Hello,

We sell battery toys through supermarkets and toy shops. For the coming winter we need a walking toy robot that lights up, plays sounds and shoots soft discs from its mouth. It is for children from three years up. We plan on 120,000 a year.

One switch starts a fixed show of walking, sounds and shooting, with no remote control. Eyes, arms and belly should light up. Children must be able to pose the arms and load ten discs without tools.

Packed with its arms down, it has to fit a carton 280 mm high, 200 mm wide and 130 mm deep inside. It may weigh 650 g with batteries. It runs on three AA cells (4.5 V), behind a cover that only opens with a screwdriver and whose screw can't get lost.

On a smooth floor it should walk at 30 mm/s or more, and it must not tip over on an 8 degree slope facing any way. Discs should fly at least 1 m, one every two seconds or faster, each with less than 0.05 J. A disc must not fit the 31.7 mm small-parts cylinder. EN 71-1 applies, with drops from 0.85 m. Children will hold a leg or block the mouth while it runs. Nothing may strip or burn out when they do.

The first version is white with black details, and a blue one will follow from the same tools. It will be made by our plastic toy moulder. They have no paint line and can't weld housings. Assembly is by hand, with screwdrivers and small presses.

The factory cost should stay near 6 euros without batteries, tooling apart.

Please send us a proposal.

Kind regards,
Product buying, toys

## Design

**What the child does to it**

The hard cases are a held leg, a blocked mouth, a fall from a table and a sloping floor. I expect about 480 g, but I size for 550 g with heavy alkaline cells, so 5.4 N on the floor. A fall from 0.85 m then carries 0.55 × 9.81 × 0.85 = 4.6 J. Polystyrene would be cheaper for the shells, but it is brittle, so they are ABS with 1.6 mm walls.

**Walking without falling over**

A robot that lifts its feet must bring its weight over one foot. The legs stand 33 mm either side of the middle and the tyres reach 4 mm further in, so a lifted foot would leave the weight 29 mm outside its support. I therefore keep both feet down and let them shuffle. Each foot has two rollers that turn on the forward stroke and lock on the back stroke.

The leg is a parallelogram: a bar and a strut, both 90 mm between pivots and 12 mm apart, keep the sole level. A crank with 3.5 mm throw moves the bar's upper end, 32 mm above the hip. That swings the leg 6.2° each way and the foot 19.4 mm. A locking roller can lose one ratchet pitch, π × 14/12 = 3.7 mm, plus 1.2 mm of axle float. I allow 5.5 mm in all, which leaves 2 × 13.9 = 28 mm a turn. At 80 rpm that is 37 mm/s.

The rollers sit 30 mm ahead of the ankle and 34 mm behind it. With the centre of mass taken at 150 mm, an 8° slope shifts its line by 21 mm. That leaves 9 mm in front and 13 mm behind for its own offset. The longer heel is for the cells, which go in the back. In the feet they would lie lower, but three cells don't divide between two feet, and wires would flex at the hips on every step.

**The crank's torque**

A 130-size motor gives about 0.7 mN m at 10,000 rpm. Four spur stages, 8:28, 9:30, 9:30 and 10:32, make 124:1. At 90% a stage the crank gets 0.0007 × 124 × 0.66 = 0.057 N m. If the rolling foot drags with a quarter of the weight, 1.35 N, the locked foot must push back as hard, and the crank needs 2 × 1.35 × 90/32 × 3.5 = 27 N mm. The rest covers the pivots and the belly dome.

A stalled motor would bring 0.30 N m, about 31 N at a held foot in mid-stroke. So the last wheel drives through sprung face teeth that slip at 0.07 N m, or 7 N at the foot. Close to the ends of the stroke the crank multiplies its force over a very short travel, so a finger test is needed there. When the clutch slips, the last teeth carry 0.07/0.008 = 8.8 N. Over 3.4 mm of width at module 0.5, with a form factor of 0.3, that is about 17 MPa, which acetal bears easily, as it yields at some 60 MPa.

The leg bar is 4.5 mm thick. I take a sideways pull of 20 N at the ankle. At the upper screw hole, 64 mm higher, the section is (16 − 5) × 4.5²/6 = 37 mm³, so the stress is 34 MPa. That is too near the limit of ABS, so bar and strut are glass-filled nylon. Both shells have gussets beside the hip.

**Throwing a disc one metre**

From mouth height a disc falls for 0.2 s, so it must leave at 5 m/s or more. A sprung striker could do that, but it would hammer a stop at every shot and could stay cocked with the power off. A spinning roller stores little and stops with the switch.

The roller sits directly on its own motor. Its tyre is 18.3 mm across once stretched on, and at 10,000 rpm its rim would run at 9.6 m/s. A free idler faces it across a gap of 30.3 mm, so the disc rolls out at no more than about half the rim speed. That would be 4.8 m/s, just short of the 5 m/s it needs. The launch motor therefore has the same can with a winding that runs a quarter faster, for up to 4.8 × 1.25 = 6 m/s. The discs are die-cut foam, 32 mm across and 3.5 mm thick, so they are squeezed by 1.7 mm. Unloaded and on fresh cells the motor may reach 20,000 rpm, or 19.2 m/s at the rim. At 0.2 g a disc, even that gives only 0.0002/2 × 19.2² = 0.037 J.

Ten discs make a stack of 35 mm in an upright magazine. The child raises the helmet and drops them through a 34 mm wide opening in the forehead. A cam with 8 mm throw drives a pusher 16 mm, which takes the lowest disc 0.9 mm past the nip, and a spring brings the pusher back. The cam turns at 64 rpm, one disc a second, and its clutch slips at 0.08 N m in a jam.

One motor for everything would save two, but it would need shafts through the neck and a way to select drives. Three motors of one size are simpler. The cost aim decides the rest of the gearing. Both trains use the same pinion and the same three compound gears, so eight gears come from four tools, and the gears turn on steel pins or in plain moulded holes, without ball bearings.

**Shells for a moulder without paint**

Black details have to be pieces of their own: chest strips, badge, caps, pads and feet. All but the feet are staked or cemented, and the blue version needs only other granulate in the shell tools. At 120,000 a year, a 30 s cycle fills a single-cavity tool for 1,000 hours, so injection moulding suits all the housings, trim and gears.

It asks for draft, even walls and a clear pull. Torso and head split into front and rear; arms, legs and feet split down their middles. Since housings can't be welded, bosses on one half meet wells on the other, with 2.3 mm tapping screws. Dome, eye lenses and arm covers are clear polycarbonate. Gears, cranks and rollers are acetal. The battery plates are stamped and nickel-plated.

The arms turn on hollow stubs trapped between the torso halves, and rubber rings hold them where the child puts them. The belly dome turns with the crank shaft through mitre gears, in front of a fixed lamp board.

**Wires, assembly, service**

Six wires pass the neck, two pass each shoulder and none pass the hips. The sockets on the main board face the back, so the plugs go in while the front shell lies open. The back's own lead has a service loop that lets it stand beside the front. Each motor has a resettable fuse that holds 0.5 A and trips at 1 A, against 1.2 A when stalled on fresh cells.

The launch motor looks like the other two, so its end cap is marked. Its faster winding has about 2.8/1.25² = 1.8 ohm instead of 2.8. With 0.95 ohm in cells and leads it stalls at 4.5/2.75 = 1.6 A. At 0.7 mN m it takes 0.45 × 1.25 = 0.56 A, but only while a disc passes and the roller regains its speed. Between shots it runs free on about half of that, so the fuse should hold; this is to be measured.

The sound chip runs the launch motor for 12 s at most, enough for ten discs, and rests it for 30 s before each run, also after switching on. Stalled at just under 1 A, its winding makes 1.8 W. Over run and pause that is 1.8 × 12/42 = 0.51 W, against 0.45² × 2.8 = 0.57 W in the walking motor.

Gearbox with legs, head with launcher, and arms are built as units and laid in the front torso. Six screws then close the back, and the same six open it for repair. Motors, speaker, switch, lamps, pins, rubber rings and screws are bought.

**Check against the brief**

The model below doesn't yet have the larger disc, the faster throw and the roller drag that I ask for here. They must be in place before the robot is released.

- Carton: met. It is about 250 mm high, 177 mm wide over the shoulders and 114 mm deep with the feet at full stride, against 280, 200 and 130 mm.
- Mass: met by estimate, 480 g and at most about 550 g against 650 g.
- Three AA cells, cover with captive screw: met.
- Ten discs loaded without tools, arms posed by hand, one switch, sounds, lit eyes, arms and belly: met.
- Walking speed: met by calculation, 37 mm/s against 30 mm/s. The grip of the tyres is to be tested.
- 8° slope: to be tested. I estimate that it tips at just under 11° in its worst pose, with arms back and helmet up.
- Throw of 1 m: not shown, and to be tested. At 6 m/s, the most it gets at the motor's rated load, the disc flies 6 × 0.2 = 1.2 m without air. On its edge of 32 × 3.5 mm the air presses with about 0.6 × 6² × 0.000112 = 0.0024 N. That slows 0.2 g by 12 m/s² and takes up to 12 × 0.2²/2 = 0.24 m. About 1 m is left, with nothing in reserve for slip. So the disc must leave faster, for instance with a driven idler, which isn't in the model yet. At 20,000 rpm the launch tyre loses 0.33 of the 0.5 MPa that holds it on its drum, so its grip is part of the test, also once the rubber has relaxed.
- Rate: met by calculation, one disc a second where two seconds are allowed.
- Energy: met by calculation with the present disc, 0.037 J at most against 0.05 J. The larger disc weighs more, so it has to be measured with that.
- Small-parts cylinder: not met yet, and to be tested. A free disc is 0.3 mm too large to enter. That margin is thin for soft foam, so the cutting die needs watching and the gauge test must confirm it. The disc must grow by more than the foam's cutting tolerance and give; magazine, mouth, hatch and roller gap grow with it. The motors on both sides leave the magazine less than 1 mm, so their room in the head has to be worked out too.
- Held leg and blocked mouth: clutches and fuses are there; endurance is to be tested. The launch motor has no clutch, and below 2.75/3 = 0.92 V a cell it stalls at less than 1 A, which may not trip its fuse. The sound chip therefore limits its runs to 12 s and keeps pauses of 30 s; a stall test, on cells just too weak to trip the fuse, has to confirm both times.
- Drops and the rest of EN 71-1: to be tested.
- Colours without paint: met.
- Assembly by hand: open. Screws and press fits suit the tools named, but leads and battery springs are soldered and some trim is cemented. The buyer has to say whether the factory can do both.
- 6 euros: not costed. The shared gears, moulded bearings and absence of sensors serve it, but parts and assembly time have to be priced before release.

Three weak spots remain. The cells sit high and far back, which costs stability. The rollers lock only against rolling backward, so on a slope a robot that faces downhill can roll away. To hold it at 8° the rollers need a drag of 5.4 × sin 8° = 0.75 N in all, which the model still lacks. The thigh's rear corner also passes the torso closely at full stride, perhaps by 0.5 mm with all play taken up, so the first mouldings must be checked there.

design.py (build123d, millimetres) builds the pieces and their assembly, and ends with product, the parts list, where each made piece names the folder of its shop programs. Its other words: bodies: what moves as one, the first standing still; joins: how the copies of a body hold; joints: a tree, each at 0 in the pose drawn; stops: copies that meet at the end of a range; loops: pins that close a linkage; couples: gears, screws, belts and cables; followers: pushed along until they touch; rolls: how it runs on the floor; springs: their two ends; cables: drawn only; order: each copy with the way it comes from, and how far; show: about six seconds of the product at work; along: threaded on before the wire is fixed; yearly: how many are made in a year; spec: the ratings, loads, sizes and flows of such a product; drives: what moves each axis. Part 1 of 4:

FILE: design.py
"""Disc-shooting, light-up walking robot. The robot faces -y, its left side is +x.
Shells are cut from one master skin and keep its datum: heights count from the floor."""
import math
from bisect import bisect
from functools import cache
from itertools import accumulate

from build123d import *


# ---- Moulding and screws
WALL = 1.6
RIB = 1.1
DRAFT = 0.7  # degrees
SKIN_DRAFT = 1.5
SHUT_DRAFT = 3  # of a window's edge, where the halves of a mould shut on each other
CORNER_R, THIN_CORNER_R = WALL / 2, 0.6  # inside, where walls meet
GATE_POCKET_D, GATE_POCKET_H = 1.8, 0.6  # sinks a gate's vestige under a face that runs
GAP = 0.2  # play of moulded pieces that run or slip
GRIP = 0.06  # interference on a hexagon, which carries the torque by its shape
SHAFT_GRIP = 0.04  # interference on the plain 2 mm shaft of a 130 motor
SEAT = 0.05  # play of a pin that is trapped in its holes
SCATTER = 0.25  # play of the other pins and bosses of a pattern that one close pin locates
PIN_GRIP, PIN_PRESS_L = 0.03, 4.5  # interference on a gear pin, and the most of it that is pressed
JOURNAL_PLAY = 0.15  # of a moulded journal that sets a gear's mesh
LEAD_IN = 0.4
CEMENT = 0.1  # gap under a cemented piece
STRETCH, LAUNCH_STRETCH = 0.95, 0.94  # a tyre's bore, as a share of its drum
SCREW_D, SCREW_LONG, SCREW_SHORT = 2.3, 8, 6
PILOT_D, CLEAR_D, BOSS_D = 1.8, 2.6, 4.8
WELL_D, WELL_BOSS_D, SPIGOT, WELL_FLOOR, TAB_T = 5.2, 7.6, 1.2, 1.5, 1.3
PEG_D = 2.4
PIN_D, ROD_D, ROD_CHAMFER, HEX_AF = 2, 3, 0.3, 2.5
CORD = 1.5  # section of the friction O-rings
FRONT, REAR, INNER, OUTER = -1, 1, -1, 1
LOW, HIGH = (Align.CENTER, Align.CENTER, Align.MIN), (Align.CENTER, Align.CENTER, Align.MAX)

# ---- Axes
EAR_Z = 214
ARM_X, SHOULDER_Z, ELBOW_Z, FOREARM_BEND = 66.3, 161, 116, 50
LEG_X, HIP_Z, LEG_LENGTH, STRUT_Y = 33, 114, 90, 12
ANKLE_Z = HIP_Z - LEG_LENGTH
CRANK_Y, CRANK_Z, THROW = -4, 146, 3.5
CRANK_AT = (CRANK_Y, CRANK_Z)
CRANK_REACH = math.hypot(CRANK_Y, CRANK_Z - HIP_Z)
LEVER_LEAN = math.degrees(math.atan2(-CRANK_Y, CRANK_Z - HIP_Z))
STRIDE = math.degrees(math.atan2(THROW, CRANK_REACH))
DOME_TILT, DOME_AT, DOME_R, FACET_STEP = 38, 34.5, 18.5, 14.6  # its axis runs down from the crank shaft
HELMET_TILT, HELMET_DOWN, HELMET_UP = 17, 12, 80

# ---- Head. Rows: height, half width, depth in front, depth behind, fullness. Outlines: x, z, corner radius
HEAD = ((176.2, 25, 20, 22, 3), (179.4, 29.2, 24.8, 25.5, 2.9), (183.4, 33, 30, 28, 2.8), (190, 37.2, 33.6, 30.3, 2.7), (199, 38.5, 34.3, 31, 2.6),
        (212, 38.3, 34.2, 31.2, 2.55), (220, 36.6, 33, 30.4, 2.5), (228, 33, 29.5, 27.6, 2.4), (236, 26, 22, 21.8, 2.3), (242, 16.5, 13.5, 13.4, 2.2), (244.6, 8, 6, 6, 2.1))
NECK = ((172.8, 24, 18, 20, 3.5), (178, 24, 18, 20, 3.5))
NECK_FLANGE = ((172.2, 26, 20, 22, 3.5), (174.2, 26, 20, 22, 3.5))
EYE_X, EYE_Z, PUPIL_D, PUPIL_Y = 17, 209.6, 8, -24.1
EYE = ((9.7, 218.6, 1), (4.2, 209, 12), (10, 198.5, 1), (24, 199, 9), (29.3, 208, 9), (27.3, 220.2, 6.5))
EYE_PLATE = ((0, 197.6), (25, 197.6, 8), (30.4, 207.5, 9), (28.4, 221.2, 7), (0, 221.2))
LENS_BACK, CUP_BACK, EYE_BOSS_Y = 2.8, 4.3, -26.5  # the first two are depths under the face's skin
BROW = ((0, 217.8), (6, 217.8), (6.6, 219), (25, 220.8), (25, 222.6), (8, 222.6), (6.8, 220.4), (0, 220.4))
MUZZLE = ((0, 180), (17, 180.6, 2), (19.4, 183.6, 2), (18.4, 196.2, 1), (0, 196.2))
CHEEK = ((19.6, 195.6), (28, 198.4, 4), (32.5, 205), (33.2, 204.6), (28.5, 197.6, 4), (19.8, 194.8))
MOUTH_W, MOUTH_H = 33.5, 4.5
HATCH_W, HATCH_Z = 34, 228  # loading window under the helmet
HEAD_SCREWS = ((22, 231), (-22, 231))
HEAD_X, EAR_STEM_D, EAR_RING_D, EAR_RING_X = 38.4, 6.4, 4, 36.3
# Helmet, about its pivot and before it is tilted
HELMET = ((-20, 40.8, 35.5, 1, 2.7), (-8, 41.2, 37.3, 1, 2.7), (2, 41.2, 37.4, 1, 2.7), (12.4, 39.6, 35.2, 1, 2.6), (18, 37, 32, 1, 2.5), (23, 33, 27.5, 1, 2.4),
          (27.4, 27, 22, 1, 2.3), (31, 19, 15, 1, 2.2), (33.4, 9, 7, 1, 2.1))
VISOR = ((0, -2.3), (4.4, -2.3, 0.5), (5.6, 0), (31.5, 1.2, 3), (36, -8, 10), (37.5, -24), (0, -24))
BRIM = ((0, 2.8), (33, 4, 5), (38.6, -6, 10), (39.6, -24), (47, -24), (47, 3), (39, 7.2, 8), (30, 6.7), (0, 5.2))
BRIM_GROOVE = ((0, 3.7), (32, 4.9), (32, 5.5), (0, 4.3))
CROWN = ((0, 5.7), (22.6, 6.9, 1), (22.6, 40), (0, 40))
CROWN_PEGS = ((12, 13), (-12, 13))
EAR_FLAP_R, EAR_BOSS_R, EAR_X, EAR_CAP_D = 13.5, 12, 44.4, 19

# ---- Launcher
DISC_D, DISC_HOLE, DISC_T, DISCS = 32, 11, 3.5, 10
DECK_Z, ROOF_Z, MAGAZINE_Y, MAGAZINE_TOP = 190.3, 194.6, 5, 227
DECK_UNDER, ROOF_TOP = DECK_Z - WALL, ROOF_Z + WALL
DECK = ((0, -30.6), (13, -30.2, 20), (26, -25.4, 12), (33.8, -13, 16), (34.4, 3, 16), (30, 17.5, 12), (18, 25.6, 20), (0, 27.4))
DECK_RIBS = ((27, -20.6), (22, 20))  # x, and the y that they reach
NIP_Y, NIP, ROLLER_D, IDLER_D, ROLLER_H = -8.8, 30.5, 18, 6, 3.6
IDLER_LAND_D, IDLER_LAND_H = 3.6, 0.55
ROLLER_Z, ROLLER_DRUM_D, ROLLER_FLANGE_D, ROLLER_FLANGE_T, ROLLER_HUB_D = DECK_Z + 0.3, 15, 16.6, 0.8, 4.6
LAUNCH_TYRE_D = 17.6  # as moulded; 18.3 on its drum
LAUNCH_AT, IDLER_AT = ((NIP + ROLLER_D) / 2, NIP_Y), (-(NIP + IDLER_D) / 2, NIP_Y)
MAGAZINE_D, MAGAZINE_WALL = 35.9, 1.15
MAGAZINE_SCREWS = ((22.5, 12), (-21.5, -19.5))
FEED_SCREWS = ((-9, 13), (6, -12))
FEED_MOTOR_AT, CAM_AT, CAM_THROW, CAM_PIN_D = (-26.3, 2), (3, 3), 8, 4
FEED_MOTOR_Z, FEED_TOP, FEED_FLOOR = 193.3, 186.4, 175.2
CAM_Z, CAM_ARM_T, CAM_PIN_L, CAM_HUB_R = 182.2, 1.5, 2.6, 4.6
GUIDE_X, GUIDE_Z, GUIDE_FRONT, GUIDE_REAR, GUIDE_LUG = 16.2, 186.2, -21, 19.2, 3
PUSHER_FACE = CAM_AT[1] + CAM_THROW - CAM_PIN_D / 2
FINGER_W, FINGER_H, FINGER_L = 3.6, 2.2, 5
FINGER_Y = MAGAZINE_Y + MAGAZINE_D / 2 - MAGAZINE_WALL + 0.5  # at rest it is behind the bore, so that the next disc falls past it
JOURNAL_Z, CAM_STEM_Z, IDLER_PIN_Z = 172.8, 166.6, 188.7  # lower ends
FEED_PIN_Z = (173.3, 171.5, 173.3)  # the second ends under the seat of the idler's pin
JOURNAL_D, CAM_STEM_D = 6.6, 4.25
WASHER_D, WASHER_BORE, WASHER_T = 6, 2.7, 0.5
THRUST_WASHER_D, THRUST_WASHER_BORE, THRUST_WASHER_T = 9, 4.3, 0.8
WIRE_WAY = (27.5, 6)
FEED_SPRING = dict(wire=0.3, outer=3.8, active_coils=29, free_length=33.5, fitted_length=PUSHER_FACE - WALL - GUIDE_FRONT)  # 0.34 to 1.4 N

# ---- Gears
MODULE, SHIFT, BACKLASH, LAST_SPREAD = 0.5, 0.4, 0.1, 0.19
PINION_ADDENDUM, WHEEL_ADDENDUM, DEDENDUM = 0.95, 1.05, 1.25  # in modules; the contact ratios stay above 1 with all bearing play taken up
PINION_TEETH, PINION_L, PINION_BORE_L = 8, 6, 4.2
COMPOUNDS = ((28, 9), (30, 9), (30, 10))
CLUTCH_TEETH, FEED_TEETH = 32, 40
WHEEL_T, LEVEL, PINION_OVER, END_PLAY = 1.8, 2.3, 0.3, 0.15  # a pinion runs PINION_OVER past its wheel
LAST_WHEEL_T, FEED_WEB_T, FEED_RIM_D = 3.4, 2, 16  # the last stage carries the most, and has the widest teeth
PINION_T = tuple(LEVEL - WHEEL_T + wheel + PINION_OVER for wheel in (WHEEL_T, WHEEL_T, LAST_WHEEL_T))  # of each compound gear
GEAR_GATE_AT = (4.4, 0)
GEAR_PIN_L, SHORT_PIN_L, PIN_BOSS_D = 16, 10, 4.1
MITRE_TEETH, MITRE_R, MITRE_TOE, MITRE_HEEL, MITRE_STEP, HUB_END = 14, 5.6, 3.6, 5.9, 13.8, 15.8

# ---- Overload clutches. A spring presses face teeth together; the half that lifts runs on a round journal, which carries no torque
DOG_TEETH, DOG_H = 6, 0.5
DOG_ROOM = DOG_H + 0.04  # between the faces that the teeth stand on
CLUTCH_RING, FEED_RING = (3, 4.8), (2.6, 4.2)  # inner and outer radius of the teeth; their flanks rise at 26 and 30 degrees
CLUTCH_SLIP, FEED_SLIP = 0.07, 0.08  # N m at a friction of 0.2, and so the most that crank and cam get; the teeth of the last wheels bear 0.32 and 0.44
CLUTCH_FACE_X, CLUTCH_SEAT_X, CLUTCH_WEB_D = 12, 6.8, 13.6  # both ends of the walking clutch's wheel
DOG_R, DOG_HUB_D, DOG_SOCKET, SLEEVE_D, SLEEVE_X = 5.3, 5.2, 9, 4.8, 3  # dog and mitre gear meet at SLEEVE_X
DOG_POCKET_D = 2 * (DOG_R + GATE_POCKET_H)  # clears the gate on the dog's rim
CLUTCH_SPRING = dict(wire=0.7, outer=6.4, active_coils=5, free_length=17, fitted_length=CLUTCH_SEAT_X + MITRE_TOE)
CAM_SPRING = dict(wire=0.7, outer=6, active_coils=3, free_length=8.6, fitted_length=JOURNAL_Z - THRUST_WASHER_T - CAM_STEM_Z)

# ---- Walking gearbox. Outlines: y, z, corner radius
CASE = ((-16.4, 109, 4), (16.2, 109, 3), (16.2, 158, 4.5), (-16.4, 158, 8))
CASE_X, CASE_WALL, THRUST_LIP = 20.9, 1.4, 1.3  # the lips locate the crank shaft
CASE_SCREWS = ((-10.4, 113.4), (10.2, 153.6))
WALK_MOTOR_AT, WALK_MOTOR_X, WALK_TOP = (0, 124), 8, 18.9
WALK_PIN_X = (8.1, 6.1, 6.1)  # inner ends; the first pin ends at the motor's face
PLATE_POST, PLATE_SCREW, PLATE_BOSS_D, PLATE_PEG_D = (6, 118.5), (11.8, 131), (4.5, 4.2, 3.8), 1.8
PINION_ROOM_D, WHEEL_ROOM_D = 7.2, 17.8  # in the motor plate, round the last stage
BAR_X, BAR_T, CRANK_PIN_D, CRANK_HUB_D, BAR_GUIDE_Z = 25.5, 4.5, 4.5, 6, 140
BAR_REAR, BAR_FRONT, BAR_HIP, BAR_NECK = 7.8, 8.3, 14.5, 13  # its edges from the hip axis; over the last BAR_NECK under the hip the front one swells to BAR_HIP
ROD_LENGTH, CRANK_SHAFT_L = 66, 46
ROD_ROOM = ROD_LENGTH / 2 + GAP
NOSE_D, NOSE_SEAT, NOSE_END, STEM_D = 9.4, 31, 33.4, 5.4  # along the dome's axis
POST_D, POST_AT, DOME_AF, DOME_SOCKET = 7.2, NOSE_END + END_PLAY, 4.2, 2.5
LAMP_BOARD_D, LAMP_BOARD_T, LAMP_PADS = 30, 1.2, ((9.4, 5.4), (7, 8.4))
MOTOR_D, MOTOR_FLATS, MOTOR_L, MOTOR_BOSS_D, MOTOR_SHAFT_L, MOTOR_TAB = 20.1, 15.1, 25, 6.1, 9, 6.6  # size 130 can

# ---- Torso
CHEST = ((120.6, 36.6, 26.9, 27.6, 3), (126.4, 43.2, 30.6, 31.4, 3), (136, 43.2, 32.5, 33, 3), (148, 43, 33.2, 33.5, 3), (160, 42.6, 31.6, 32.5, 3), (169, 42, 28.5, 30, 3.1),
         (174, 41, 25, 27, 3.2), (176, 39, 21.5, 24.5, 3.3))
WAIST = ((84.5, 14, 18, 15, 3), (87.5, 22, 23.5, 21, 3.1), (92, 28.5, 26.5, 25, 3.2), (99, 33.5, 28, 27, 3.1), (107, 35.6, 28, 28, 2.9), (114, 37, 27.5, 28, 2.7), (127, 35, 26, 26.6, 2.7))
BELT = ((0, 78), (45, 78), (45, 114), (36, 113), (24, 107.5, 30), (9, 101.5, 20), (0, 101.5))
BELT_PROUD = 1.6
FLANK_X, FLANK_Z = {FRONT: 31, REAR: 29}, 124.2  # the chest's floor where it overhangs the waist, from beside the leg bar or from the bay's wall outward
SHOULDER_BLOCK = ((0, ((36, 134.5, 1), (43, 135, 1), (48.2, 141.5, 2), (47.4, 175.8, 3), (36, 175.4, 1))),
                  (12, ((36, 135, 1), (42.6, 135.5, 1), (47.8, 142, 2), (47, 175.4, 3), (36, 175, 1))),
                  (19, ((36, 138, 1), (41, 138, 1), (44, 157, 2), (43, 169.4, 3), (36, 170, 1))))
HIP_PAD = ((0, ((28, 97, 1), (41.6, 97, 1), (40, 111.5, 4), (28, 113, 1))), (11, ((28, 97.3, 1), (41.2, 97.3, 1), (39.6, 111.2, 4), (28, 112.7, 1))),
           (17, ((28, 97.6, 1), (37.5, 97.6, 1), (36.5, 108.5, 3), (28, 110, 1))))
SHOULDER_COVES, HIP_COVES = (2.5, 2.5, 8, 4, 2.5), (2.5, 2.5, 4, 2.5)  # corner radii for the rooms in both
ARCH_X, ARCH_Z, ARCH_Y = 19.2, 102.4, 21.5  # the openings for the legs
ARCH_RELIEF_X, ARCH_RELIEF = 37, 1  # at the back they are higher, where the thigh's corner rises at full stride
BUCKLE = ((0, ((0, 81), (7.2, 81, 1.5), (9, 87, 1), (9, 91.2, 1), (0, 91.2))), (30, ((0, 81.5), (6.8, 81.5, 1.5), (8.5, 87, 1), (8.5, 90.7, 1), (0, 90.7))),
          (33, ((0, 83.5), (5.8, 83.5, 1.5), (6.8, 86.4, 1), (6.8, 89, 1), (0, 89))))
KEEL = (BUCKLE[0], (12, ((0, 81.8), (6.8, 81.8, 1.5), (8.5, 87, 1), (8.5, 90.7, 1), (0, 90.7))))
CHEST_PANEL = ((20.7, 169.8, 0.5), (8.9, 168.4, 0.5), (5.4, 153.4, 3), (1.2, 152.6), (1.2, 148), (9.6, 148))
CHEST_FIELD = ((18.4, 167.8, 0.5), (10.2, 166.8, 0.5), (6.6, 152.4, 1), (2.6, 151.2), (2.6, 148.6), (8.4, 148.6))  # a second step, inside the panel
# Cushioned trim. Rows: height, x of both edges, depth of both edges, bulge
STRIP = ((146.2, 15.4, 19, 32.1, 31.6, 1.2), (148.6, 12, 20.6, 32.3, 31.4, 2.6), (154, 15.3, 25.4, 31.6, 29.8, 3), (160.5, 19.4, 30.6, 29.8, 26.3, 3.3), (168, 24, 35.4, 26.4, 20.2, 3.6),
         (173, 26.2, 37.6, 24, 16.8, 3.7), (177, 27.6, 38, 18.4, 11.6, 3.8), (180.4, 32.4, 36.2, 9.5, 8, 2))
BADGE = ((155.5, -1.4, 1.4, 32.1, 32.1, 1), (157.5, -3.5, 3.5, 31.7, 31.7, 2), (162, -5.3, 5.3, 30.7, 30.7, 2.7), (166, -6.1, 6.1, 29.4, 29.4, 2.9), (169.5, -5, 5, 27.8, 27.8, 2.4),
         (171.6, -1.8, 1.8, 26.6, 26.6, 1.2))
INSERT = ((27, 128.2, 0.5), (37.2, 129.4, 2.6), (36.8, 135.3, 2.6), (26.4, 134, 0.5))
STRIP_PEGS, BADGE_PEGS, INSERT_PEGS = ((19.6, 153), (28.2, 165.5)), ((0, 161), (0, 167)), ((30.5, 131.6),)
COLLAR_R, HOOD_R, BEZEL_R, BELLY_HOLE_R, HOOD_BACK = 26.8, 24.5, 22.4, 19, -22
COLLAR_TILT, COLLAR_AT, RIM_TILT, RIM_AT = 25, 1, 46, 6.8  # the planes that end collar and bezel, from the centre of the dome
ARCH_AT = RIM_AT - 0.6
BEZEL_LOW = 107.3  # its tips end blunt inside the torso
TEETH = ((0, 18), (5.2, 18, 0.6), (6.4, 11.3, 0.6), (15.4, 10.8, 0.6), (30, 20.3, 1), (52, 15, 1), (37, 3.4, 1), (37, -40), (0, -40))  # rays from that centre, 20 in front of it
TORSO_SCREWS = tuple((s * x, z) for x, z in ((35, 170), (35.5, 131), (15.2, 93)) for s in (1, -1))
STUB_D, STUB_NECK_D, STUB_FLANGE_D, STUB_FILLET, TORSO_X, STUB_SEAT_X = 16.2, 14, 19.6, 0.6, 48.2, 43.4
LUG_R, LUG_BELOW, LUG_ABOVE, FLANGE_T, STUB_BORE = 14, 4, 7, 3, 8.6  # each face of the stop lug lies this far off the axis
ARM_FORWARD, ARM_BACK = 90, 30
PACK = ((0, 86), (13, 86, 6), (29.4, 99, 6), (31.1, 118, 20), (31.1, 174.4, 4), (0, 174.4))
PACK_Y, BAY_X, BAY_FLOOR, BAY_WALL, BAY_LOW, BAY_HIGH = 36.5, 28.4, 18.6, 1.5, 122.4, 166.8
DOOR_LAP, DOOR_SCREW_Z = 1.2, 170.3  # the door laps over the bay by this all round
DOOR_LOW = BAY_LOW - DOOR_LAP
DOOR_SCREW_D, DOOR_SCREW_L, DOOR_SCREW_PITCH, NUT_D, NUT_L = 2.5, 8, 0.45, 3.5, 4
SHANK_D, SHANK_L, DOOR_HOLE_D = 1.8, 5, 2.05  # the screw is turned through the door's undersize hole once, and then stays in it by its waist
NUT_Y = PACK_Y - SHANK_L + GAP
CELL_L, CELL_PITCH, CELL_Y = 50.3, 14.6, 26  # IEC R6 (AA), 49.2 to 50.5 long
CELL_Z = tuple((BAY_LOW + BAY_HIGH) / 2 + k * CELL_PITCH for k in (-1, 0, 1))
CONTACT_T, CONTACT_W, CONTACT_TOP, DIMPLE_D, DIMPLE_H = 0.3, 12, 5, 2.2, 0.8
CONTACT_X, CONTACT_FOOT = BAY_X - 0.02, BAY_FLOOR - CELL_Y  # the plates' backs; their lower edge, from the cells' axis
CONTACT_SLOT, CONTACT_LIP = 0.7, 0.9  # the lips that hold a plate stand 0.5 before its dimple: a plus pip (IEC R6, 1 at least) reaches it, a flat minus end doesn't
TAG_W, TAG_INSET, TAG_R, TAG_HOOK = 2.4, 2.8, 0.3, 2.4  # two tags of each plate pass the bay's floor, and are bent over behind it
TAG_ROOT = BAY_WALL - 0.1
TAG_L = TAG_ROOT + math.pi / 2 * (TAG_R + CONTACT_T / 2) + TAG_HOOK
PLUS_X = CONTACT_X - CONTACT_T - DIMPLE_H
CELL_SPRING = dict(wire=0.45, outer=4.8, active_coils=4, free_length=9.6, fitted_length=CONTACT_X - CONTACT_T + PLUS_X - CELL_L)
HOOK_X, HOOK_W = 14, 7
SPEAKER_Z, SPEAKER_D, SPEAKER_Y = 103.5, 28, 33.9
SWITCH_L, SWITCH_W, SWITCH_H, SWITCH_PIN_PITCH, SWITCH_TRAVEL, SWITCH_LEVER = 12.7, 6.9, 8, 4.7, 4, (4, 3, 4)  # SPDT slide switch for 3 A; its lever's length, width and height
SWITCH_X, SWITCH_Z, SWITCH_Y, SWITCH_PITCH = -22, 108.6, PACK_Y - WALL - SWITCH_H, 18
# Sockets face the back, so that the plugs go in while the front shell lies open: x of the middle, ways. Only the arms' are alike, and have like pins
SOCKETS = dict(back=(-20, 4), chassis=(-7.5, 5), right_arm=(-29, 2), left_arm=(25.5, 2), head=(14.5, 6))
SOCKET_Y, SOCKET_PITCH, PLUG_END, LAMP_LEGS = 2.5, 2, 8.25, 4
BOARD_X, BOARD_FRONT, BOARD_REAR, BOARD_Z, BOARD_T, BOARD_RIB_X = 33, -21, 9, 160.2, 1.6, 9
WIRE_D, WIRE_SLOT, WIRE_RIB = 1, 1.05, 1  # 26 AWG; the slots of a channel take two leads each
CASE_SLOTS, CASE_CHANNEL, CHANNEL_H = (8.6, 10.7, 12.8), (129, 149), 2.6  # on the motor case: y of the slots, z of both ends
BAY_SLOT_X, BAY_CHANNELS = 23.2, {1: (122.6, 124.8), -1: (122.6, 152)}  # behind the bay: z of both ends on each side

# ---- Arm, about its seam. Rows of limbs: height, front y, rear y, depth inward, depth outward, fullness
SHOULDER = {OUTER: ((0, ((-16, 142.5, 1), (16, 142.5, 1), (17, 174, 15), (-17, 174, 15))), (5.5, ((-15.8, 142.7, 1), (15.8, 142.7, 1), (16.8, 173.8, 15), (-16.8, 173.8, 15))),
                    (13, ((-14.8, 153, 1), (14.8, 153, 1), (16.2, 173, 14.5), (-16.2, 173, 14.5))), (15.5, ((-11, 154.5, 1), (11, 154.5, 1), (13, 172, 12), (-13, 172, 12)))),
            INNER: ((0, ((-16, 142.5, 1), (16, 142.5, 1), (17, 174, 15), (-17, 174, 15))), (10.8, ((-15.6, 142.8, 1), (15.6, 142.8, 1), (16.7, 173.7, 15), (-16.7, 173.7, 15))),
                    (13.4, ((-11.5, 144.6, 1), (11.5, 144.6, 1), (14.5, 172.6, 13), (-14.5, 172.6, 13))))}
UPPER_ARM = ((119, -10.6, 10.6, 9, 10.4, 2.4), (147, -10.8, 10.8, 9.2, 10.6, 2.4))
ARM_BAND = ((128, -12, 12, 10.4, 10.9, 2.6), (138.8, -12.2, 12.2, 10.6, 10.9, 2.6))
ELBOW = ((106, -7, 7, 7, 7, 2.3), (112, -12, 12, 12, 12, 2.5), (121, -12.6, 12.4, 12.6, 12.4, 2.7), (123.7, -11.6, 11.4, 11, 11, 2.6))
FOREARM = ((0, -11.6, 11.4, 11.6, 11.4, 2.5), (8, -13, 12.8, 13.4, 13, 2.6), (20, -13.2, 13, 13.8, 13.2, 2.6), (29, -12.8, 12.4, 13.4, 12.6, 2.5), (32.5, -11.2, 10.6, 11.4, 10.4, 2.4),
           (34.5, -9.4, 9, 8.6, 7.4, 2.4))
FOREARM_RINGS, WRIST = (20, 26), 34.5
ARM_SCREWS = ((10, 148.4), (-11.5, 106.5))
# Pad lobes: x of both sides, top, depth
PAD_LOBES = ((-13.4, -5.4, 176.2, 18.6), (-8.2, 1.6, 177.9, 19.4), (-1.4, 8.6, 177.9, 19.4), (5.4, 13.8, 176.2, 18.6))
PAD_EDGE = ((-12, 154.4, 2), (8.4, 154.4, 3), (12.2, 162.3), (13.1, 166.2), (14, 182), (-13.4, 182), (-12.4, 164))
PAD_PEGS, PAD_SEAT_Z, PAD_POCKET_D = (-5, 5), 174.05, 5
PLINTH_X, COVER_W, COVER_LOW, COVER_HIGH, ARM_LAMP_Z = 11.2, 15, 124.4, 149.8, 142
COVER = ((0, 122), (12, 122), (15, 129), (16.5, 140), (19.8, 145), (19.8, 153), (0, 153))
COVER_PEGS = (133, 146.2)
HAND_CURVE = ((33, 0), (36, 0.6), (40, 2.6), (45, 2.2), (50, -1.4), (54, -5.4), (58, -9.4))  # along the forearm, outward
FINGERS = ((3.2, 54.4), (-0.9, 55.8), (-5, 56.8), (-9.1, 57.2))  # across, tip
THUMB, KNUCKLES, THUMB_JOINTS = (7.6, 50.5), (45.4, 49, 52.2), (43.6, 47)

# ---- Leg and foot, about their seam and standing upright
THIGH = ((58, -12.6, 18.8, 11.8, 11.4, 3.2), (99, -12.6, 18.8, 11.6, 11, 3.2))
SHIN = ((22, -23, 21, 19.3, 19.3, 4.2), (30, -24.5, 21, 19.2, 19.2, 4.2), (38, -23.4, 20.4, 17.6, 17, 3.8), (50, -18, 19.9, 14.6, 13.6, 3.4), (63, -14.8, 19.7, 13.2, 12.4, 3.3))
SKIRT = ((-32, 10), (32, 10), (32, 37.5), (20, 35, 4), (13, 29), (5, 25, 6), (-9, 25, 6), (-15, 28), (-21, 36, 4), (-32, 37.5))
SKIRT_RISE = 0.8  # of its leaning edge, from flank to seam
THIGH_BANDS = (66.5, 71.5)
KNEE_Z, KNEE_CAP_D, ANKLE_CAP_D = 55.5, 12.6, 19
# The caps lean with the shin: height, lean, diameter, margin of the pad under it, and the pad's distance from the seam
KNEE_SEAT = (KNEE_Z, 8, KNEE_CAP_D, 1.4, {INNER: 14.8, OUTER: 13.9})
ANKLE_SEAT = (34, 11, ANKLE_CAP_D, 0.3, {INNER: 19, OUTER: 18.8})
LEG_SCREWS = ((0, 88), (0, KNEE_Z))
RAIL_Y, RAIL_Z, RAIL_LEAN = -14.6, 98, 6.4  # the flat that carries the shin trim
TRIM_PEGS = (32, 42)
HEEL_END = 44  # the heel and its roller reach back under the weight of the cells
FOOT = ((1.5, -48, HEEL_END, 20.6, 20.6, 3.6), (11, -47.2, HEEL_END, 20.4, 20.4, 3.6), (19, -44, 40, 19.3, 19.3, 3.6), (25, -38, 31.5, 16.9, 16.9, 3.6), (29.5, -31, 23, 14.6, 14.6, 3.6),
        (32.4, -24, 16, 11.5, 11.5, 3.6))
WELT = ((1.5, -49.6, 20, 22.6, 22.6, 3.5), (4.4, -49.4, 20, 22.4, 22.4, 3.5))
HEEL_AT, HEEL_D, HEEL_X = (10, 13), 21, 22.2
FOOT_SCREWS = ((-40.5, 15.5), (27, 20))
WHEEL_Y, WHEEL_D, WHEEL_W, RATCHET_W, RATCHET_D, RATCHET_TEETH, DRUM_D, FLOAT = (-30, HEEL_END - 10), 14, 14, 3, 12.4, 12, 10, 1.2
AXLE_L, ANKLE_PIN_L = 20, 16


# ======== Drafted features. An axis is "x", "y" or "z"; outlines use the two other coordinates, in that order.
def point(axis, u, v, w):
    return {"x": Vector(w, u, v), "y": Vector(u, w, v), "z": Vector(u, v, w)}[axis]


def both(half):
    """A symmetric outline from its +x half, which starts and ends on the centre line."""
    return (*half[1:-1], *flipped(half[1:-1]))


def flipped(corners, side=-1):
    return tuple((side * c[0], *c[1:]) for c in corners)[::side]


def oblong(u0, u1, v0, v1, r=0):
    return (u0, v0, r), (u1, v0, r), (u1, v1, r), (u0, v1, r)


def outline(axis, corners, w, inset=0.0):
    """The closed wire through corners (u, v, radius) at w along the axis, moved inward by inset."""
    at = [Vector(*c[:2]) for c in corners]
    hand = math.copysign(1, sum(a.cross(b).Z for a, b in zip(at, at[1:] + at[:1])))
    bends = []
    for k, corner in enumerate(corners):
        come, go = (at[k] - at[k - 1]).normalized(), (at[(k + 1) % len(at)] - at[k]).normalized()
        turn = math.atan2(come.cross(go).Z, come.dot(go))
        left = Vector(-come.Y - go.Y, come.X + go.X).normalized()
        tip = at[k] + left * (hand * inset / math.cos(turn / 2))
        r = max(corner[2] - inset * hand * math.copysign(1, turn), 0.15) if corner[2:] and corner[2] else 0
        run, rise = r * abs(math.tan(turn / 2)), r * (1 / math.cos(turn / 2) - 1)
        bends.append([point(axis, p.X, p.Y, w) for p in (tip - come * run, tip + left * math.copysign(rise, turn), tip + go * run)])
    edges = []
    for bend, following in zip(bends, bends[1:] + bends[:1]):
        if (bend[0] - bend[2]).length > 1e-6:
            edges.append(Edge.make_three_point_arc(*bend))
        edges.append(Edge.make_line(bend[2], following[0]))
    return Wire(edges)


def taper(length, draft=DRAFT):
    return abs(length) * math.tan(math.radians(draft))


def prism(axis, corners, a, b, draft=DRAFT, inset=0.0):
    """The outline at a, drawn to b and narrowing by the draft."""
    if not draft:
        return Solid.extrude(Face(outline(axis, corners, a, inset)), point(axis, 0, 0, b - a))
    return Solid.make_loft([outline(axis, corners, a, inset), outline(axis, corners, b, inset + taper(b - a, draft))], ruled=True)


def rib(axis, corners, tip, root):
    return prism(axis, corners, tip, root, -DRAFT)


def pin(axis, at, d, a, b, draft=DRAFT):
    """A round of diameter d at a, drawn to b and narrowing by the draft."""
    base = Plane(point(axis, *at, a), x_dir=point(axis, 0.6, 0.8, 0), z_dir=point(axis, 0, 0, b - a))
    return Solid.make_cone(d / 2, d / 2 - taper(b - a, draft), abs(b - a), base) if draft else Solid.make_cylinder(d / 2, abs(b - a), base)


def post(axis, at, d, tip, root):
    return pin(axis, at, d, tip, root, -DRAFT)


def bore(axis, at, d, a, b):
    return pin(axis, at, d, a, b, 0)


def lead_in(axis, at, d, mouth, way, size=LEAD_IN):
    """The countersink of a hole that runs from its mouth the given way."""
    return pin(axis, at, d + 2 * size + 0.02, mouth - way * 0.01, mouth + way * (size + 0.1), 45)


def turned(axis, at, profile):
    """A profile of (radius, place along the axis, corner radius), revolved."""
    shape = Solid.revolve(Face(outline("y", profile, 0)), 360, Axis.Z)
    return shape.moved(Plane(point(axis, *at, 0), x_dir=point(axis, 0.6, 0.8, 0), z_dir=point(axis, 0, 0, 1)).location)


def stack(axis, levels, side, inset=0.0, hand=1):
    """A faceted half body through outlines at rising levels from the parting; with an inset, the room in it."""
    places = [-1 if w == 0 and inset > 0 else w - inset * (k + 1 == len(levels)) - 0.4 * inset * (0 < k < len(levels) - 1) for k, (w, _) in enumerate(levels)]
    return Solid.make_loft([outline(axis, flipped(c, hand), side * w, inset) for w, (_, c) in zip(places, levels)], ruled=True)


def coved_stack(levels, radii, side, hand):
    """The room in a faceted half body across y, with corner radii of its own and a rounded end."""
    room = stack("y", [(w, [(u, v, r) for (u, v, _), r in zip(corners, radii)]) for w, corners in levels], side, WALL, hand)
    return room.fillet(CORNER_R, room.edges().group_by(Axis.Y)[-(side > 0)])


def blended(shape, other, r, where=lambda edge: True):
    """Two shapes as one, with a fillet where they meet."""
    joined = shape.fuse(other)
    return joined.fillet(r, new_edges(shape, other, combined=joined).filter_by(where))


def fused(*shapes):
    return shapes[0].fuse(*shapes[1:]) if len(shapes) > 1 else shapes[0]


def common(shape, *others):
    for other in others:
        shape = Compound((shape & other).solids())
    return shape


# ======== Sculpted bodies
def even(rows, count):
    """Rows at even steps, on curves that pass through the given ones and never overshoot them."""
    steps = [math.hypot(b[0] - a[0], max(abs(v - u) for u, v in zip(a[1:5], b[1:5]))) for a, b in zip(rows, rows[1:])]
    rates = [[(v - u) / h for u, v in zip(a, b)] for a, b, h in zip(rows, rows[1:], steps)]
    slopes = [rates[0], *([2 * p * q / (p + q) if p * q > 0 else 0 for p, q in zip(a, b)] for a, b in zip(rates, rates[1:])), rates[-1]]
    out = []
    for i in range(count):
        s, k = i * sum(steps) / (count - 1), 0
        while k < len(steps) - 1 and s > steps[k]:
            s, k = s - steps[k], k + 1
        t, h = s / steps[k], steps[k]
        out.append([(1 + 2 * t) * (1 - t) ** 2 * a + t * (1 - t) ** 2 * h * p + t * t * (3 - 2 * t) * b + t * t * (t - 1) * h * q
                    for a, b, p, q in zip(rows[k], rows[k + 1], slopes[k], slopes[k + 1])])
    return out


def arch(x, y0, y1, mid, high, n, slope, lean):
    """Half a section across X: y0 to y1 wide at mid and high above it; n is 2 for an ellipse and more for a fuller one."""
    y, half = (y0 + y1) / 2, (y1 - y0) / 2
    draw = min(slope * abs(high), 0.6 * half)
    turns = [k * math.pi / 200 for k in range(201)]
    rise = [abs(math.sin(t)) ** (2 / n) if 0 < k < 200 else 0 for k, t in enumerate(turns)]
    fine = [(y + (half - draw * r) * math.copysign(abs(math.cos(t)) ** (2 / n), math.cos(t)), high * r) for t, r in zip(turns, rise)]
    run = [0, *accumulate(math.dist(a, b) for a, b in zip(fine, fine[1:]))]
    spots = [(bisect(run, s := run[-1] * k / 14) - 1, s) for k in range(1, 14)]
    flat = [fine[0], *([a + (b - a) * (s - run[i]) / (run[i + 1] - run[i]) for a, b in zip(fine[i], fine[i + 1])] for i, s in spots), fine[-1]]
    ways = [Vector(way * lean * abs(high), -draw, way * high).normalized() * (run[-1] / 14) for way in (1, -1)]
    return Edge.make_spline([Vector(x + lean * abs(h), v, mid + h) for v, h in flat], ways, parameters=list(range(15)), scale=False)


def body(rows, at, side, inset=0.0, shut=(True, True)):
    """One half of a smooth solid along X through rows (x, y0, y1, z0, z1, n), drafted from z = 0.
    A positive inset gives the room inside it, which runs past the parting and past ends that aren't shut; a negative one a proud skin."""
    count = 16 if len(rows) > 2 else 2
    fine, laid = even(rows, 800), even(rows, count)
    first, last = rows[0][0], rows[-1][0]
    if inset:
        start, end = (x + way * (inset if closed else -1 * (inset > 0)) * (1 if inset > 0 else 0.7) for x, way, closed in ((first, 1, shut[0]), (last, -1, shut[1])))
        for row in laid:
            row[0] = start + (row[0] - first) * (end - start) / (last - first)
            x = min(max(row[0], first), last) if inset > 0 else row[0]
            near = [(r, math.sqrt(inset ** 2 - (r[0] - x) ** 2)) for r in fine if abs(r[0] - x) < abs(inset)] or [(min(fine, key=lambda r: abs(r[0] - x)), abs(inset))]
            for i, way in enumerate((1, -1, 1, -1), 1):
                way *= math.copysign(1, inset)
                row[i] = way * max(way * r[i] + reach for r, reach in near)
            row[5] = near[len(near) // 2][0][5]
    mid, wires = -side * (inset > 0), []
    for k, (x, y0, y1, z0, z1, n) in enumerate(laid):
        a, b = laid[max(k - 1, 0)], laid[min(k + 1, count - 1)]
        steep = min(math.hypot(1, max(abs(b[1] - a[1]), abs(b[2] - a[2])) / (b[0] - a[0])), 2)
        lean = taper(1, DRAFT + 0.2) * (1 - 2 * (x - laid[0][0]) / (laid[-1][0] - laid[0][0]))
        curve = arch(x, y0, y1, mid, (z1 if side > 0 else z0) - mid, n, taper(steep, SKIN_DRAFT), lean)
        wires.append(at * Wire([curve, Edge.make_line((x, y0, mid), (x, y1, mid))]))
    return Solid.make_loft(wires)


@cache
def trunk(rows, side, inset=0.0, shut=(True, True)):
    """The front or rear half of an upright, symmetric body."""
    return body([(z, -w, w, -front, back, n) for z, w, front, back, n in rows], Plane((0, 0, 0), (0, 0, 1), (0, 1, 0)), side, inset, shut)


@cache
def limb(rows, side, inset=0.0, shut=(True, True), bent=False):
    """The inner or outer half of a left limb, upright or along the bent forearm."""
    return body([(t, y0, y1, -out, inward, n) for t, y0, y1, inward, out, n in rows], FOREARM_PLANE if bent else Plane((0, 0, 0), (0, 0, 1), (-1, 0, 0)), -side, inset, shut)


def lens_section(corner_a, corner_b, bulge, back, fullness=0.8):
    """A closed, rounded section on the line between two points, bulging to one side and back to the other."""
    middle, half = (corner_a + corner_b) / 2, (corner_b - corner_a) / 2
    turns = [(k + 0.5) * math.pi / 7 for k in range(14)]
    full = lambda v: math.copysign(abs(v) ** fullness, v)
    return Wire([Edge.make_spline([middle + half * full(math.cos(t)) + (bulge if t < math.pi else -back) * full(math.sin(t)) for t in turns[10:] + turns[:10]],
                                  periodic=True, parameters=list(range(15)))])


def cushion(rows):
    """A rounded trim that lies on the chest."""
    return Solid.make_loft([lens_section(Vector(x0, -d0, z), Vector(x1, -d1, z), Vector(0, -h, 0), Vector(0, h, 0)) for z, x0, x1, d0, d1, h in even(rows, 12)])


# ======== Screwed seams: a boss on one half enters the foot of a well in the other
def seam_boss(axis, at, side, depth=45):
    return post(axis, at, BOSS_D, -side * SPIGOT, side * depth)


def seam_spigot(axis, at, side):
    return post(axis, at, BOSS_D, -side * SPIGOT, side * 0.5)


def pilot(axis, at, mouth, floor):
    return pin(axis, at, PILOT_D + 0.06, mouth, floor)


def seam_pilot(axis, at, side):
    return pilot(axis, at, -side * (SPIGOT + 0.5), side * (SCREW_LONG - WELL_FLOOR - SPIGOT + 1.2))


def well_boss(axis, at, side, depth=45):
    return post(axis, at, WELL_BOSS_D, -side * 2, side * depth)


def tied_boss(axis, at, d, way, tip, root):
    """A boss that is drawn out to the nearest wall, so that the mould has no fin of steel there."""
    (u0, u1), (v0, v1) = ((p - d / 2 + min(w, 0), p + d / 2 + max(w, 0)) for p, w in zip(at, way))
    return rib(axis, oblong(u0, u1, v0, v1, d / 2 - 0.2), tip, root)


def well(axis, at, side, depth=45):
    floor = side * (SPIGOT + WELL_FLOOR)
    return [bore(axis, at, BOSS_D + GAP, -side, side * SPIGOT), bore(axis, at, CLEAR_D, 0, floor + side), post(axis, at, WELL_D, floor, side * depth)]


def wire_channel(axis, slots, ends, root, tip):
    """Ribs that stand along the axis and run upright, with a slot for leads at each place across."""
    half, way = WIRE_SLOT / 2, math.copysign(1, tip - root)
    block = rib(axis, oblong(slots[0] - half - WIRE_RIB, slots[-1] + half + WIRE_RIB, *ends), tip, root - way * 0.5)
    return block.cut(*(rib(axis, oblong(u - half, u + half, ends[0] - 1, ends[1] + 1), root - way * 0.2, tip + way) for u in slots))


def opposite(make, *sizes):
    """The right-hand piece to a left-hand one."""
    left = make(*sizes)
    with BuildPart() as right:
        add(left.mirror(Plane.YZ))
    return right.part


def toward(angle, length=1.0):
    return length * math.cos(math.radians(angle)), length * math.sin(math.radians(angle))


def meeting(a, reach_a, b, reach_b, hand):
    """The place at given distances from two others, left (1) or right (-1) of the line from a to b."""
    span = math.dist(a, b)
    angle = math.degrees(math.atan2(b[1] - a[1], b[0] - a[0]) + hand * math.acos((reach_a ** 2 + span ** 2 - reach_b ** 2) / (2 * reach_a * span)))
    return tuple(p + q for p, q in zip(a, toward(angle, reach_a)))


def gear_train(motor, output, output_teeth, way, hand):
    """Centres from the motor to the output; the first two compound gears lie in the given directions."""
    spans = [MODULE * (a + b) / 2 for a, b in zip((PINION_TEETH, *(p for _, p in COMPOUNDS)), (*(w for w, _ in COMPOUNDS), output_teeth))]
    first = tuple(p + q for p, q in zip(motor, toward(way[0], spans[0])))
    second = tuple(p + q for p, q in zip(first, toward(way[1], spans[1])))
    return motor, first, second, meeting(second, spans[2], output, spans[3] + LAST_SPREAD, hand), output


WALK_GEARS = gear_train(WALK_MOTOR_AT, CRANK_AT, CLUTCH_TEETH, (140, 30), -1)
FEED_GEARS = gear_train(FEED_MOTOR_AT, CAM_AT, FEED_TEETH, (6, -89), 1)
FOREARM_PLANE = Plane((0, 0, ELBOW_Z), (0, *toward(270 - FOREARM_BEND)), (-1, 0, 0))
DOME_PLANE = Plane((0, CRANK_Y, CRANK_Z), (1, 0, 0), (0, *toward(180 + DOME_TILT)))
RAIL_PLANE = Plane((0, RAIL_Y, RAIL_Z), (1, 0, 0), (0, *toward(180 - RAIL_LEAN)))
DOME_CENTRE = DOME_PLANE.from_local_coords((0, 0, DOME_AT))
OPEN = (False, False)


# ======== Head
def head_form(side, inset=0.0):
    if inset:
        return trunk(HEAD, side, inset).fuse(trunk(((171, *NECK[0][1:]), (180, *NECK[1][1:])), side, inset, OPEN))
    return fused(trunk(HEAD, side), trunk(NECK, side), trunk(NECK_FLANGE, side))


def head_fittings(side):
    """Ear sockets, the notched ribs that take the deck, and a stop for the guide rod."""
    x, reach = DECK_RIBS[side > 0]
    notch = prism("y", oblong(-40, 40, DECK_UNDER - 0.15, DECK_Z + 0.15), side * 18, side * 29, 0.55)
    ribs = [rib("y", oblong(s * x - RIB / 2, s * x + RIB / 2, 184, DECK_Z + 2.6), reach, side * 40).cut(notch) for s in (1, -1)]
    ribs.append(rib("y", oblong(GUIDE_X - RIB / 2, GUIDE_X + RIB / 2, GUIDE_Z - 2, GUIDE_Z + 1.5), (GUIDE_FRONT, GUIDE_REAR)[side > 0] + side * (GUIDE_LUG + GAP), side * 40))
    return ribs + [rib("y", flipped(oblong(HEAD_X - 4.1, 42, EAR_Z - 5.6, EAR_Z + 5.6), s), -side * 2, side * 30) for s in (1, -1)]


def ear_bearings(grow=0.0):
    """A bore for the ear cap's stem, and a lip behind the O-ring on its tip."""
    lip, r, step = EAR_RING_D / 2 + 0.3 + grow, EAR_STEM_D / 2 + 0.1 + grow, EAR_RING_X - 0.9 - grow
    return [turned("x", (0, EAR_Z), tuple((p, s * x) for p, x in ((0, 33), (lip, 33), (lip, step), (r, step), (r, 41), (0, 41)))) for s in (1, -1)]


def hatch(inset=0.0):
    """Its sides open out more than its sill, for the halves of the mould shut along them."""
    ends = [(1, HATCH_W / 2, HATCH_Z), (-40, HATCH_W / 2 + taper(41, SHUT_DRAFT), HATCH_Z - taper(41))]
    return Solid.make_loft([outline("y", oblong(-half, half, sill, 250, 2), y, inset) for y, half, sill in ends], ruled=True)


def magazine_mouth(grow=0.0):
    return bore("z", (0, MAGAZINE_Y), MAGAZINE_D - 0.3 + 2 * grow, HATCH_Z - 3, 265)


def make_face_shell():
    motor_top = ROOF_TOP + MOTOR_L + 0.1
    x, z = HEAD_SCREWS[0]
    apron = rib("y", oblong(-x, x, HATCH_Z - 1.4, z - 1), -2, -40).cut(magazine_mouth())  # leads discs from the hatch to the magazine
    inside = [apron, *head_fittings(FRONT), *(seam_boss("y", at, FRONT) for at in HEAD_SCREWS), post("y", (0, EYE_Z), BOSS_D, EYE_BOSS_Y, -40),
              rib("y", oblong(LAUNCH_AT[0] + 4, 40, motor_top + 0.2, motor_top + 1.4), NIP_Y + 4, -30)]  # the last holds the launch motor down
    with BuildPart() as face:
        add(head_form(FRONT))
        add(common(trunk(HEAD, FRONT, -0.8), prism("y", both(MUZZLE), -16, -40)))
        add(common(trunk(HEAD, FRONT, -0.5), prism("y", both(BROW), -22, -40)))
        for s in (1, -1):
            add(common(trunk(HEAD, FRONT, -0.3), prism("y", flipped(CHEEK, s), -17, -40, 0)))
        add(head_form(FRONT, WALL).cut(*inside), mode=Mode.SUBTRACT)
        add([seam_spigot("y", at, FRONT) for at in HEAD_SCREWS])
        add([prism("y", flipped(EYE, s), -22.5, -40, -DRAFT) for s in (1, -1)], mode=Mode.SUBTRACT)
        add(prism("y", oblong(-MOUTH_W / 2, MOUTH_W / 2, DECK_Z - 0.2, DECK_Z - 0.2 + MOUTH_H), -28, -40, -DRAFT), mode=Mode.SUBTRACT)
        add([hatch(), *ear_bearings(), *(seam_pilot("y", at, FRONT) for at in HEAD_SCREWS), pilot("y", (0, EYE_Z), EYE_BOSS_Y + 0.5, EYE_BOSS_Y - 6.2)], mode=Mode.SUBTRACT)
    return face.part


def make_rear_head():
    motor_top = FEED_MOTOR_Z + MOTOR_L + 0.1
    inside = [*head_fittings(REAR), *(well_boss("y", at, REAR) for at in HEAD_SCREWS),
              rib("y", oblong(-40, FEED_MOTOR_AT[0] - 4, motor_top + 0.2, motor_top + 1.4), -2, 30)]  # the last holds the feed motor down
    stop_z = EAR_Z - 31.2 * math.sin(math.radians(HELMET_TILT + HELMET_UP - 90))
    with BuildPart() as head:
        add(head_form(REAR))
        add(prism("x", ((28, stop_z + 0.34), (34, stop_z - 0.4), (34, stop_z - 2.4), (28, stop_z - 3)), -6, 6, 0))  # the open helmet rests here
        add(head_form(REAR, WALL).cut(*inside), mode=Mode.SUBTRACT)
        add([*ear_bearings(), *(cut for at in HEAD_SCREWS for cut in well("y", at, REAR))], mode=Mode.SUBTRACT)
    return head.part


def make_eye_lenses():
    with BuildPart() as lenses:
        add(common(trunk(HEAD, FRONT, WALL + 0.05), prism("y", both(EYE_PLATE), -12, -40)))
        for s in (1, -1):
            add(common(trunk(HEAD, FRONT, -0.3), prism("y", flipped(EYE, s), -22, -40, DRAFT, 0.1)))
        add(trunk(HEAD, FRONT, LENS_BACK), mode=Mode.SUBTRACT)
        add(bore("y", (0, EYE_Z), BOSS_D + 0.4, -20, -40), mode=Mode.SUBTRACT)
    return lenses.part

def eye_cup(side, d, floor, mouth, r):
    return turned("y", (side * EYE_X, EYE_Z), ((0, floor), (d / 2, floor, r), (d / 2 + taper(mouth - floor), mouth), (0, mouth)))


def make_eye_cups():
    with BuildPart() as cups:
        add(common(trunk(HEAD, FRONT, LENS_BACK + 0.05), prism("y", both(EYE_PLATE), -12, -40, DRAFT, 0.1)))
        for s in (1, -1):  # the outer ring
            add(pin("y", (s * EYE_X, EYE_Z), 19, -40, -15).cut(trunk(HEAD, FRONT, LENS_BACK + 0.45)), mode=Mode.SUBTRACT)
        add(trunk(HEAD, FRONT, CUP_BACK), mode=Mode.SUBTRACT)
        barrels = [eye_cup(s, 16.6, PUPIL_Y, -36, THIN_CORNER_R + 1.2) for s in (1, -1)] + [post("y", (0, EYE_Z), WELL_BOSS_D, EYE_BOSS_Y + 1.2, -36)]
        add([common(barrel, trunk(HEAD, FRONT, LENS_BACK + 0.9)) for barrel in barrels])
        fillet(cups.edges(Select.NEW), THIN_CORNER_R)
        for s in (1, -1):
            add([eye_cup(s, 14.2, PUPIL_Y - 1.2, -40, THIN_CORNER_R), bore("y", (s * EYE_X, EYE_Z), PUPIL_D + CEMENT, -20, -30)], mode=Mode.SUBTRACT)
        add([post("y", (0, EYE_Z), BOSS_D + 0.3, EYE_BOSS_Y, -40), bore("y", (0, EYE_Z), CLEAR_D, -20, -30), can_pocket(LAUNCH_AT, ROOF_TOP, MAGAZINE_TOP, 0.15)], mode=Mode.SUBTRACT)
    return cups.part


def helmet_form(inset=0.0):
    return trunk(HELMET, FRONT, inset, (False, True))


def face_opening(grow=0.0):
    cheeks = prism("x", ((2, -17.1), (-10, taper(12, SHUT_DRAFT) - 17.1, 5), (-24, -4.5), (-50, taper(26, SHUT_DRAFT) - 4.5), (-50, -30), (2, -30)), -50, 50, 0, -grow)
    return [prism("y", both(VISOR), -17 + grow, -45, -DRAFT, -grow), cheeks]


def make_helmet():
    borders = [prism("y", flipped(oblong(22.9, 26.2, 6, 40), s), 0.5, -45) for s in (1, -1)]
    stop = rib("y", oblong(-0.8, 0.8, 11.4, 16), -29.4, -40)  # meets the sill of the hatch
    with BuildPart() as helmet:
        add(helmet_form())
        add(common(helmet_form(-1.3), prism("y", both(BRIM), 0.5, -45)))
        add(prism("y", both(BRIM_GROOVE), -12, -45, 0).cut(helmet_form(-0.9)), mode=Mode.SUBTRACT)
        add([common(helmet_form(-0.8), border) for border in borders])
        add(helmet_form(1.5).cut(stop), mode=Mode.SUBTRACT)
        add(face_opening(), mode=Mode.SUBTRACT)
        for s in (1, -1):
            add(common(prism("y", flipped(oblong(39.5, 42.2, -20, 20), s), 0, 20), bore("x", (0, 0), 2 * EAR_FLAP_R, s * 30, s * 50)))
            add(turned("x", (0, 0), ((0, s * 40.4), (EAR_BOSS_R, s * 40.4), (EAR_BOSS_R, s * EAR_X, 1), (0, s * EAR_X))))
            add(turned("x", (0, 0), ((4.9, s * (EAR_X - 2.7)), (7.8, s * (EAR_X - 2.7)), (8, s * (EAR_X + 1)), (4.7, s * (EAR_X + 1)))), mode=Mode.SUBTRACT)
        add([bore("x", (0, 0), EAR_STEM_D + 0.15, -50, 50), *(bore("y", at, PEG_D + 0.1, -25, -45) for at in CROWN_PEGS)], mode=Mode.SUBTRACT)
    return helmet.part


def make_crown_panel():
    with BuildPart() as crown:
        add(common(helmet_form(-1.3), prism("y", both(CROWN), -0.2, -45)))
        add(common(helmet_form(-1.7), prism("y", both(CROWN), -0.2, -45, DRAFT, 1.3)))
        add(helmet_form(-CEMENT).cut(*(bore("y", at, PEG_D, -32.9, -45) for at in CROWN_PEGS)), mode=Mode.SUBTRACT)
    return crown.part


def make_ear_cap():
    r, stem, tip, step, end = EAR_CAP_D / 2, EAR_STEM_D / 2, EAR_RING_D / 2 + 0.1, EAR_RING_X + 0.9 - EAR_X, HEAD_X - 3.9 - EAR_X
    with BuildPart() as cap:
        with BuildSketch(Plane.XZ):
            with BuildLine():
                Polyline((r - 0.03, 1.6), (r, 0), (r - 1.4, 0), (r - 1.6, 1.2), (stem + 0.08, 2), (stem - 0.04, step), (tip, step), (tip - 0.03, end + 0.4), (tip - 0.2, end), (1.1, end), (0.95, 2.2), (0, 2.2), (0, 4))
                ThreePointArc((0, 4), (r * 0.55, 3.4), (r - 0.03, 1.6))
            make_face()
        revolve(axis=Axis.Z)
    return cap.part


# ======== Launcher
def can(at, z, play):
    """The outline of a motor's pocket, as a face: flats across x, round ends along y."""
    x, y, half, r = *at, MOTOR_FLATS / 2 + play, MOTOR_D / 2 + play
    corner = math.sqrt(r * r - half * half)
    ends = [((x + s * half, y + s * corner, z), (x, y + s * r, z), (x - s * half, y + s * corner, z)) for s in (1, -1)]
    return Face(Wire([Edge.make_three_point_arc(*ends[0]), Edge.make_line(ends[0][2], ends[1][0]), Edge.make_three_point_arc(*ends[1]), Edge.make_line(ends[1][2], ends[0][0])]))


def can_pocket(at, a, b, play=0.08, grow=1):
    """The room for a motor (grow 1) or the wall round it (grow -1), from its seat at a."""
    return Solid.make_loft([can(at, a, play).outer_wire(), can(at, b, play + grow * taper(b - a, 0.6)).outer_wire()], ruled=True)


def can_mouth(at, rim, play=0.08):
    """The lead-in at the rim of a motor's pocket."""
    return Solid.make_loft([can(at, rim - 1.2, play).outer_wire(), can(at, rim + 0.05, play + LEAD_IN).outer_wire()], ruled=True)


def thrust_post(axis, gears, tip, root):
    """Bears on the third gear beside its pin, clear of the second gear's wheel."""
    return post(axis, meeting(gears[3], 2.4, gears[2], 9.4, 1), 2.2, tip, root)


def pin_seat(axis, at, start, length, play=SEAT):
    """The holes for both ends of a pin."""
    return bore(axis, at, PIN_D + play, start - SEAT, start + length + SEAT)


def make_deck():
    under, (fx, fy) = DECK_UNDER, FEED_MOTOR_AT
    rim, pin_ends = FEED_MOTOR_Z + 7, [feed_level(k) + END_PLAY for k in (0, 1, 0)]
    cradle = common(can_pocket(FEED_MOTOR_AT, DECK_Z - 0.5, rim, 1.4, -1), prism("z", oblong(fx - 5.4, fx + 2.4, fy - 15, fy + 15), DECK_Z - 1, rim + 1))
    with BuildPart() as deck:
        add(prism("z", both(DECK), DECK_Z, under, 0))
        add([cradle.cut(can_pocket(FEED_MOTOR_AT, DECK_Z, rim + 1, 0.05), can_mouth(FEED_MOTOR_AT, rim)), post("z", FEED_MOTOR_AT, MOTOR_BOSS_D + 2 * WALL, FEED_MOTOR_Z, DECK_Z - 0.5)])
        add([post("z", at, BOSS_D, FEED_FLOOR, under + 0.5) for at in FEED_SCREWS])
        add([post("z", at, BOSS_D, under - 3.6, under + 0.5) for at in MAGAZINE_SCREWS])
        add([post("z", at, PIN_BOSS_D, z, under + 0.5) for at, z in zip(FEED_GEARS[1:4], pin_ends)])
        add(thrust_post("z", FEED_GEARS, feed_level(2) + END_PLAY, under + 0.5))
        add([bore("z", IDLER_AT, PIN_BOSS_D, IDLER_PIN_Z - 1, under + 0.5), post("z", IDLER_AT, IDLER_LAND_D, DECK_Z + IDLER_LAND_H, DECK_Z - 0.5)])
        for y in (GUIDE_FRONT - GUIDE_LUG, GUIDE_REAR):  # lugs of the guide rod
            add(prism("z", oblong(GUIDE_X - 2.3, GUIDE_X + 2.3, y, y + GUIDE_LUG), under + 0.5, GUIDE_Z - 2.3))
        add(prism("z", oblong(-FINGER_W / 2 - GAP, FINGER_W / 2 + GAP, FINGER_Y - 2 * CAM_THROW - 0.2, 30), under - 0.1, DECK_Z + 1, 0), mode=Mode.SUBTRACT)
        add([lead_in("z", at, PIN_D, z, 1) for at, z in zip(FEED_GEARS[1:4], pin_ends)], mode=Mode.SUBTRACT)
        add([pin("z", FEED_MOTOR_AT, MOTOR_BOSS_D + 0.15, FEED_MOTOR_Z + 0.1, under - 1), bore("z", LAUNCH_AT, ROLLER_HUB_D + 1, under - 1, DECK_Z + 1), bore("z", WIRE_WAY, 6, under - 1, DECK_Z + 1),
             pin_seat("z", IDLER_AT, IDLER_PIN_Z, SHORT_PIN_L), *(pin_seat("z", at, z, GEAR_PIN_L, play) for at, z, play in zip(FEED_GEARS[1:4], FEED_PIN_Z, (SEAT, SCATTER, SCATTER))),
             *(pilot("z", at, FEED_FLOOR - 0.5, under - 0.4) for at in FEED_SCREWS), *(pilot("z", at, under - 4, DECK_Z + 1) for at in MAGAZINE_SCREWS),
             bore("y", (GUIDE_X, GUIDE_Z), PIN_D + SEAT, GUIDE_FRONT - 5, GUIDE_REAR + 5)], mode=Mode.SUBTRACT)
    return deck.part


def magazine_tube(inset=0.0, top=MAGAZINE_TOP):
    return pin("z", (0, MAGAZINE_Y), MAGAZINE_D - 2 * inset, DECK_Z - inset, top)
